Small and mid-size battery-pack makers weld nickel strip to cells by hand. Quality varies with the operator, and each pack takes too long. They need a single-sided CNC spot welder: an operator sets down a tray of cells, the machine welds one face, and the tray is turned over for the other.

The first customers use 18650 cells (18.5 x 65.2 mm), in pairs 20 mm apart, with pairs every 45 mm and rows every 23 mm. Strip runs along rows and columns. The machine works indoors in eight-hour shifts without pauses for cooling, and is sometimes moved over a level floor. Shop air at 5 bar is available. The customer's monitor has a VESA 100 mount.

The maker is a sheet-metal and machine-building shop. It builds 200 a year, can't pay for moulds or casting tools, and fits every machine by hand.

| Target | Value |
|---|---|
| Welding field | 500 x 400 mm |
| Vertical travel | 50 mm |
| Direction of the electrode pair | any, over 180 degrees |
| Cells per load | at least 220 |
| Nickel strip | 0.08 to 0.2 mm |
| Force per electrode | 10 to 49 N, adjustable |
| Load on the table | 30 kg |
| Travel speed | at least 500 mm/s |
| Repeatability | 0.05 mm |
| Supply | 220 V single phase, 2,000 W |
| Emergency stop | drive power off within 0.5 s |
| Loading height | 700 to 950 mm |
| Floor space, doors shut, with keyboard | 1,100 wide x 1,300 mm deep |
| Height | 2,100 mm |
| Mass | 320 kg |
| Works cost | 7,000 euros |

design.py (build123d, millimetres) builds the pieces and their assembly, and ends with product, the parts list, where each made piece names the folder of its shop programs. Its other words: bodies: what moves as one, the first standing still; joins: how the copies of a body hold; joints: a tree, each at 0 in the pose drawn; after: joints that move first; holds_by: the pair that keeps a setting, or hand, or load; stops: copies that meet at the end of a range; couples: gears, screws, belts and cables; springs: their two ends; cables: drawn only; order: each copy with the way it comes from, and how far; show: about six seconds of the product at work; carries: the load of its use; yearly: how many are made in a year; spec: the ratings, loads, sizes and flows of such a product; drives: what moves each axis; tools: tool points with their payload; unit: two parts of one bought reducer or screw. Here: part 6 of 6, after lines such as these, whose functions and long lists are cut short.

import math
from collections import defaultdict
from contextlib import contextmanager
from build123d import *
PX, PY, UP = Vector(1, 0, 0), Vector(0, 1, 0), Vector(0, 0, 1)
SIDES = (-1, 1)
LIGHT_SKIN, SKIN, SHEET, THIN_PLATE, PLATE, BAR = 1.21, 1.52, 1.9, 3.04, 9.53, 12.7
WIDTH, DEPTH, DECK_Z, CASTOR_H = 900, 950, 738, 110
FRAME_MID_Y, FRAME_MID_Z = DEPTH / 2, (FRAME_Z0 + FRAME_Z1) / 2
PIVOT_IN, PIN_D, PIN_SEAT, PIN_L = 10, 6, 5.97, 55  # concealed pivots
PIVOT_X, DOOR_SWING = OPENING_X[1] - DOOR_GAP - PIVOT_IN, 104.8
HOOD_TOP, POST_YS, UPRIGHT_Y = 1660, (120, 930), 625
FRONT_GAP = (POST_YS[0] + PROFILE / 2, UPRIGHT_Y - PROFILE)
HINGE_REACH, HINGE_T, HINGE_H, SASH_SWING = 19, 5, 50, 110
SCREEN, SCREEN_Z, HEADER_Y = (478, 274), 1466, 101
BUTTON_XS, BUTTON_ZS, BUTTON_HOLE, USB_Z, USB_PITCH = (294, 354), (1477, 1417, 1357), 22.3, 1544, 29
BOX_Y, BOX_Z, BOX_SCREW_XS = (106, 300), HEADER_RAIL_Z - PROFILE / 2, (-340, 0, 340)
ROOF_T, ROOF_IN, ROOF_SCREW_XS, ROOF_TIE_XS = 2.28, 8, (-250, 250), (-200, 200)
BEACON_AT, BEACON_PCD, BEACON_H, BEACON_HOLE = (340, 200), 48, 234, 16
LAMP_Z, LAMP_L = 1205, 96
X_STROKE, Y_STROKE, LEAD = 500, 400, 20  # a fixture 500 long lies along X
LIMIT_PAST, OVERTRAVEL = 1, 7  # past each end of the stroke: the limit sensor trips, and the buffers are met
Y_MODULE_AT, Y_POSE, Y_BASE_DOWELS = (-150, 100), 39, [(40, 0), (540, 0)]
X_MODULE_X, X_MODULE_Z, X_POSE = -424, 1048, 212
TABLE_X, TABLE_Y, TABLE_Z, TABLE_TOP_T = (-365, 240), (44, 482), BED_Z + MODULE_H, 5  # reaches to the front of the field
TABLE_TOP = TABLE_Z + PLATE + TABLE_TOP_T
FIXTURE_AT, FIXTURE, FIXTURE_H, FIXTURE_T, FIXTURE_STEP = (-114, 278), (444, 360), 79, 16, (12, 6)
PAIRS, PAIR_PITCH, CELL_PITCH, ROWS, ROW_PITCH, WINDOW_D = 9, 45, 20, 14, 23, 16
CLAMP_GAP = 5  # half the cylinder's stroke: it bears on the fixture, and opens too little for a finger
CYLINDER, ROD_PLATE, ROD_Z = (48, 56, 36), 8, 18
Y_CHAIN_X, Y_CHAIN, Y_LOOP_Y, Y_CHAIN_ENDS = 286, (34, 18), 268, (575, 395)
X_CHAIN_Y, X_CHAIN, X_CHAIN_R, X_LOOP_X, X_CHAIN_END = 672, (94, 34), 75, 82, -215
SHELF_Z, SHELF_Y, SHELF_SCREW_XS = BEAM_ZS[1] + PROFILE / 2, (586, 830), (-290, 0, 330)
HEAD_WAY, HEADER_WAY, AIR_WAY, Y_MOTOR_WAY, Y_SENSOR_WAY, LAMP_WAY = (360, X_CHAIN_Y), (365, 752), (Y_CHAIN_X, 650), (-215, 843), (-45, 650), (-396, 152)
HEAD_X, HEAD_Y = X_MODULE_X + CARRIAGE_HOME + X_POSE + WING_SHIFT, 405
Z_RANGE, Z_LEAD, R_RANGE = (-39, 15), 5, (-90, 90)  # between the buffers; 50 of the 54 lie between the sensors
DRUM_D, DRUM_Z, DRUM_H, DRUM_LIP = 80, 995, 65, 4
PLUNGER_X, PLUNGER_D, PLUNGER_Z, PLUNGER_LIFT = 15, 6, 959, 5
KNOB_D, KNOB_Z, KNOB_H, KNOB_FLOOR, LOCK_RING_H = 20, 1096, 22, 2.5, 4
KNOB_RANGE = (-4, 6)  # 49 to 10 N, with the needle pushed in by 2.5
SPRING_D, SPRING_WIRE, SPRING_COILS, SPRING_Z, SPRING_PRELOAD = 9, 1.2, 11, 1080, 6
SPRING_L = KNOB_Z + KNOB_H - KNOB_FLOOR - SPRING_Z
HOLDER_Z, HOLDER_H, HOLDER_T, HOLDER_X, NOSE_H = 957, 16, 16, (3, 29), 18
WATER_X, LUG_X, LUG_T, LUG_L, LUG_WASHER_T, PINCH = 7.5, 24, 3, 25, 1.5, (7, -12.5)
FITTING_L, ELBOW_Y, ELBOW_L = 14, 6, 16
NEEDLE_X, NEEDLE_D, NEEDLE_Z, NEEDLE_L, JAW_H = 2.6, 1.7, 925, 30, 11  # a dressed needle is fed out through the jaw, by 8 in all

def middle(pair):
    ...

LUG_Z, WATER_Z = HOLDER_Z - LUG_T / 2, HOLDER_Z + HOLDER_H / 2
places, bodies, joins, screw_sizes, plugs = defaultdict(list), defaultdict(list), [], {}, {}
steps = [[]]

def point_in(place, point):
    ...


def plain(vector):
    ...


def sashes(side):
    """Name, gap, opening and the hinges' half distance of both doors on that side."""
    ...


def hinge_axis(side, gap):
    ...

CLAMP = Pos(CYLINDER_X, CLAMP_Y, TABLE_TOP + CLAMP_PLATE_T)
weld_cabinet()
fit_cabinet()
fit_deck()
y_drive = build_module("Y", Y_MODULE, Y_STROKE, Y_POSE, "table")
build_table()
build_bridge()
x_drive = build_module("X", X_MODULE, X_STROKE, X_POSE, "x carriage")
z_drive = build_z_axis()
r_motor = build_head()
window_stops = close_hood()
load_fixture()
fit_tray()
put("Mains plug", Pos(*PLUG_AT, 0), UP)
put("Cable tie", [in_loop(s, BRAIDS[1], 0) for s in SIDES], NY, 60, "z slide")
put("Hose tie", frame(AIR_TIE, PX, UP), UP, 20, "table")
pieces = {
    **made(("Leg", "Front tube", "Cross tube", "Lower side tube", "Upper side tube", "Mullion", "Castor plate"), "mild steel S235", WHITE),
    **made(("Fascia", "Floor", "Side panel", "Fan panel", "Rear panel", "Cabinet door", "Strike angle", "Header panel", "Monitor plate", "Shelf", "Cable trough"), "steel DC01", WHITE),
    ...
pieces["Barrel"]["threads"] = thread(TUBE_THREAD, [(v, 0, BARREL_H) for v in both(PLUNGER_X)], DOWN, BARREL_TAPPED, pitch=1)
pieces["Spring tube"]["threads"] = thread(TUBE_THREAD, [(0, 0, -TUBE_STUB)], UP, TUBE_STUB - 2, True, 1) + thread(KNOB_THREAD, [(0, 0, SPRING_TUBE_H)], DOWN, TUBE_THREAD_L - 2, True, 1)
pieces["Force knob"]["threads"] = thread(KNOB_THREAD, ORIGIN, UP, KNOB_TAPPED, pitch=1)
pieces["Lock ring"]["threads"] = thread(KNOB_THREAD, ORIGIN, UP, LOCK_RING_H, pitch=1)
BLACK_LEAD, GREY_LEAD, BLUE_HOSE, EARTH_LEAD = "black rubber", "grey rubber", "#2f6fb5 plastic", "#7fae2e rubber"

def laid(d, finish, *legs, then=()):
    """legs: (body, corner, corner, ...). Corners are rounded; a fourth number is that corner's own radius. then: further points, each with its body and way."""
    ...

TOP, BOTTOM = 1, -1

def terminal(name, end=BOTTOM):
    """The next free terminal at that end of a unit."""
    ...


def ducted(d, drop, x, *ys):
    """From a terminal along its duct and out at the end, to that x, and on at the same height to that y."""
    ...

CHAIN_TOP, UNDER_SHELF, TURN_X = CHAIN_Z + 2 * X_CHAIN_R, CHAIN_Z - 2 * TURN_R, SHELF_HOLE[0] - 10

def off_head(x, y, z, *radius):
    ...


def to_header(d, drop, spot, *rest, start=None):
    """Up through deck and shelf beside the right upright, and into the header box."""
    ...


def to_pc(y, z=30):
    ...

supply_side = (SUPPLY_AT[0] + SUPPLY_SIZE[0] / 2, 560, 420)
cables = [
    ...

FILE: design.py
    to_header(5, terminal("Logic supply", TOP), (0, 12), (300, 265, BOX_Z + 60), *to_pc(43)),
    to_header(4, terminal("Signal terminals", TOP), (-4, 6), (300, 190, SCREEN_Z - 50), (140, 190, SCREEN_Z - 50), (140, FRONT_GAP[0], SCREEN_Z - 50)),
    to_header(5, terminal("Controller"), (8, 12), (300, 250, BOX_Z + 60), *to_pc(28)),
    to_header(4, None, (10, -9), (300, 235, BOX_Z + 60), *to_pc(13), start=[supply_side, (398, *supply_side[1:]), (398, 680, supply_side[2] + 30)]),
    *[laid(4, BLACK_LEAD, ("frame", (x, HEADER_Y + SKIN + 30, USB_Z), (x, 190, USB_Z), (200, 190, BOX_Z + 60), *to_pc(10 * k - 20))) for k, x in enumerate(BUTTON_XS)],
    laid(7, BLACK_LEAD, ("frame", (120, FRONT_GAP[0], SCREEN_Z - 70), (120, 185, SCREEN_Z - 70), (80, 185, BOX_Z + 30), *to_pc(-37))),
    laid(5, "#d9d2c0 rubber", ("frame", *ducted(5, terminal("Signal terminals", TOP), *LAMP_WAY), (*LAMP_WAY, LAMP_Z - 140), (LAMP_WAY[0], POST_YS[0], LAMP_Z - 80),
                               (LAMP_WAY[0], POST_YS[0], LAMP_Z - LAMP_L / 2 + 15))),
]

axes = {"y": ("frame", "table", PY, (-Y_POSE - OVERTRAVEL, Y_STROKE - Y_POSE + OVERTRAVEL), LEAD, y_drive),
        "x": ("frame", "x carriage", PX, (-X_POSE - OVERTRAVEL, X_STROKE - X_POSE + OVERTRAVEL), LEAD, x_drive),
        "z": ("x carriage", "z slide", UP, Z_RANGE, Z_LEAD, z_drive)}
plungers = [(f"{word} plunger", k + 1, HEAD_X + s * PLUNGER_X) for k, (s, word) in enumerate(zip(SIDES, ("left", "right")))]
KNOB_TURNS = [360 * mm for mm in KNOB_RANGE]
doors = [(body, k + 1, s) for k, (s, body) in enumerate(zip(SIDES, ("left door", "right door")))]
WELD_DIP = -35.5


def weld(**move):
    return [{"move": move, "seconds": 0.7}, {"move": {"z": WELD_DIP}, "seconds": 0.35}, {"move": {"z": 0}, "seconds": 0.3}]


product = {
    "name": "Single-sided CNC spot welder for cell packs",
    "yearly": 200,
    "pieces": pieces,
    "bodies": dict(bodies),
    "joins": joins,
    "joints": [
        *[{"name": name, "type": "slide", "on": on, "moves": moves, "at": drive["at"], "axis": plain(way), "range": list(reach)} for name, (on, moves, way, reach, _, drive) in axes.items()],
        {"name": "r", "type": "hinge", "on": "z slide", "moves": "spindle", "at": [HEAD_X, HEAD_Y, DRUM_Z + DRUM_H / 2], "axis": [0, 0, 1], "range": list(R_RANGE)},
        *[{"name": f"{name} screw", "type": "hinge", "on": on, "moves": f"{name} screw", "at": drive["at"], "axis": plain(way)} for name, (on, _, way, _, _, drive) in axes.items()],
        {"name": "x chain", "type": "slide", "on": "frame", "moves": "x chain", "at": [X_LOOP_X, X_CHAIN_Y, SHELF_Z + X_CHAIN[1] / 2], "axis": [1, 0, 0], "range": [v / 2 for v in axes["x"][3]]},
        {"name": "x chain run", "type": "slide", "on": "x chain", "moves": "x chain run", "at": [X_LOOP_X - 25, X_CHAIN_Y, CHAIN_TOP], "axis": [1, 0, 0], "range": [v / 4 for v in axes["x"][3]]},
        {"name": "y chain", "type": "slide", "on": "frame", "moves": "y chain", "at": [Y_CHAIN_X, Y_LOOP_Y, DECK_Z + Y_CHAIN[1] / 2], "axis": [0, 1, 0], "range": [v / 2 for v in axes["y"][3]]},
        {"name": "y chain run", "type": "slide", "on": "y chain", "moves": "y chain run", "at": [Y_CHAIN_X, Y_LOOP_Y + 50, TABLE_Z + PLATE + Y_CHAIN[1] / 2], "axis": [0, 1, 0], "range": [v / 4 for v in axes["y"][3]]},
        {"name": "clamp", "type": "slide", "on": "table", "moves": "pusher", "at": plain(point_in(CLAMP, (0, 0, ROD_Z))), "axis": [1, 0, 0], "range": [0, CLAMP_GAP]},
        *[{"name": body, "type": "slide", "on": "spindle", "moves": body, "at": [x, HEAD_Y, DRUM_Z], "axis": [0, 0, 1], "range": [0, PLUNGER_LIFT]} for body, _, x in plungers],
        *[{"name": body.replace("plunger", own), "type": "screw", "on": "spindle", "moves": body.replace("plunger", own), "at": [x, HEAD_Y, KNOB_Z], "axis": [0, 0, 1], "pitch": 1, "range": KNOB_TURNS,
           "after": {body.replace("plunger", other): out_of_the_way}, "holds_by": [f"Lock ring-{k}", f"Force knob-{k}"]}
          for body, k, x in plungers for own, other, out_of_the_way in zip(("knob", "lock"), ("lock", "knob"), KNOB_TURNS)],
        *[{"name": body, "type": "hinge", "on": "frame", "moves": body, "at": [s * PIVOT_X, PIVOT_IN, FRAME_MID_Z], "axis": [0, 0, s], "range": [0, DOOR_SWING], "holds_by": "hand"} for body, _, s in doors],
        *[{"name": body, "type": "hinge", "on": "frame", "moves": body, "at": [*hinge_axis(s, gap), middle(opening)], "axis": [0, 0, s], "range": [0, SASH_SWING], "holds_by": "hand"}
          for s in SIDES for body, gap, opening, _ in sashes(s)],
    ],
    "stops": [
        *[{"joint": name, "at": end, "between": pair} for name, (_, _, _, reach, _, drive) in axes.items() for end, pair in zip(reach, drive["stops"])],
        {"joint": "clamp", "at": 0, "between": ["Pusher facing-1", "Fixture wall-2"]},
        {"joint": "clamp", "at": CLAMP_GAP, "between": ["Cylinder rods-1", "Cylinder body-1"]},
        *[{"joint": body, "at": end, "between": pair} for body, k, _ in plungers
          for end, pair in ((0, [f"Spring seat-{k}", f"Bush-{k}"]), (PLUNGER_LIFT, [body.capitalize().replace("plunger", "holder-1"), "Barrel-1"]))],
        *[{"joint": body, "at": end, "between": pair} for body, k, _ in doors for end, pair in ((0, [f"Strike angle-{k}", f"Door magnet-{k}"]), (DOOR_SWING, [f"Cabinet door-{k}", "Fascia-1"]))],
        *[{"joint": body, "at": end, "between": pair} for body, pairs in window_stops.items() for end, pair in zip((0, SASH_SWING), pairs)],
    ],
    "couples": [
        *[{"follows": f"{name} screw", "drive": name, "ratio": -360 / lead, "between": [drive["screw"], drive["nut"]], "unit": True} for name, (_, _, _, _, lead, drive) in axes.items()],
        # A drag chain's links roll its bend along at half the carriage's speed, and its upper run follows
        *[{"follows": f"{name} {part}", "drive": name, "ratio": ratio} for name in "xy" for part, ratio in (("chain", 0.5), ("chain run", 0.25))],
    ],
    "springs": [{"copy": f"Plunger spring-{k}", "from": [body, [x, HEAD_Y, SPRING_Z]], "to": [body.replace("plunger", "knob"), [x, HEAD_Y, SPRING_Z + SPRING_L]]} for body, k, x in plungers],
    # The motors give 0.6 N m (Z: 0.5) at 1800 rpm and their holding torque at the start; the ball screws pass 90% of it.
    # X and Y ramp at 5.5 m/s2 at most, in a stop too: 33 mm from 600 mm/s, and 3.6 mm from the 200 mm/s that X may have near an end.
    # With 30 kg, Y ramps at 2.5 m/s2: 68 mm down to the 150 mm/s that it may have near an end, and 4.5 mm from there.
    "drives": [
        {"joint": "y", "by": y_drive["motor"], "rated": 170, "peak": 560, "speed": 600},
        {"joint": "x", "by": x_drive["motor"], "rated": 170, "peak": 560, "speed": 600},
        {"joint": "z", "by": z_drive["motor"], "rated": 560, "peak": 1300, "speed": 150, "brake": True},
        {"joint": "r", "by": r_motor, "rated": 1.4, "peak": 2, "speed": 360},
        {"joint": "clamp", "by": ["Cylinder body-1", "Cylinder rods-1"], "rated": 200, "peak": 245, "speed": 100},
    ],
    "tools": [{"on": "Right holder-1", "at": [HEAD_X, HEAD_Y, NEEDLE_Z], "payload_kg": 0}, {"on": "Table top-1", "at": [*FIXTURE_AT, TABLE_TOP], "payload_kg": 30}],
    "carries": [{"on": ["Table top-1"], "newtons": 300}],
    "cables": cables,
    "order": steps[0],
    "show": [
        {"move": {"clamp": CLAMP_GAP}, "seconds": 0.2}, {"move": {"clamp": 0}, "seconds": 0.2},
        *weld(x=-4 * PAIR_PITCH, y=12 * ROW_PITCH, r=-90),
        *weld(x=-2 * PAIR_PITCH, y=8 * ROW_PITCH, r=0),
        *weld(x=4 * PAIR_PITCH, y=4 * ROW_PITCH, r=90),
        *weld(x=2 * PAIR_PITCH, y=-ROW_PITCH, r=45),
        {"move": {"x": 0, "y": 0, "r": 0}, "seconds": 0.6},
    ],
    "spec": {
        "size": [None, None, HOOD_TOP + ROOF_T + BEACON_H],
        "grams": 260000,
        "volts": 220, "watts": 2000,
        "flows": [{"of": "water", "bar": 1, "bore": 2.4, "in": plain(off_head(s * (WATER_X + ELBOW_L - 2), -HOLDER_T / 2 - ELBOW_Y, WATER_Z)),
                   "out": plain(off_head(s * WATER_X, HOLDER_T / 2 + FITTING_L - 2, WATER_Z))} for s in SIDES],
        "mates": [["Monitor plate-1", "VESA 100"]],
        "loads": [{"on": "Needle-1", "newtons": 49, "way": [0, 0, 1]}, {"on": "Needle-2", "newtons": 49, "way": [0, 0, 1]}],
    },
}
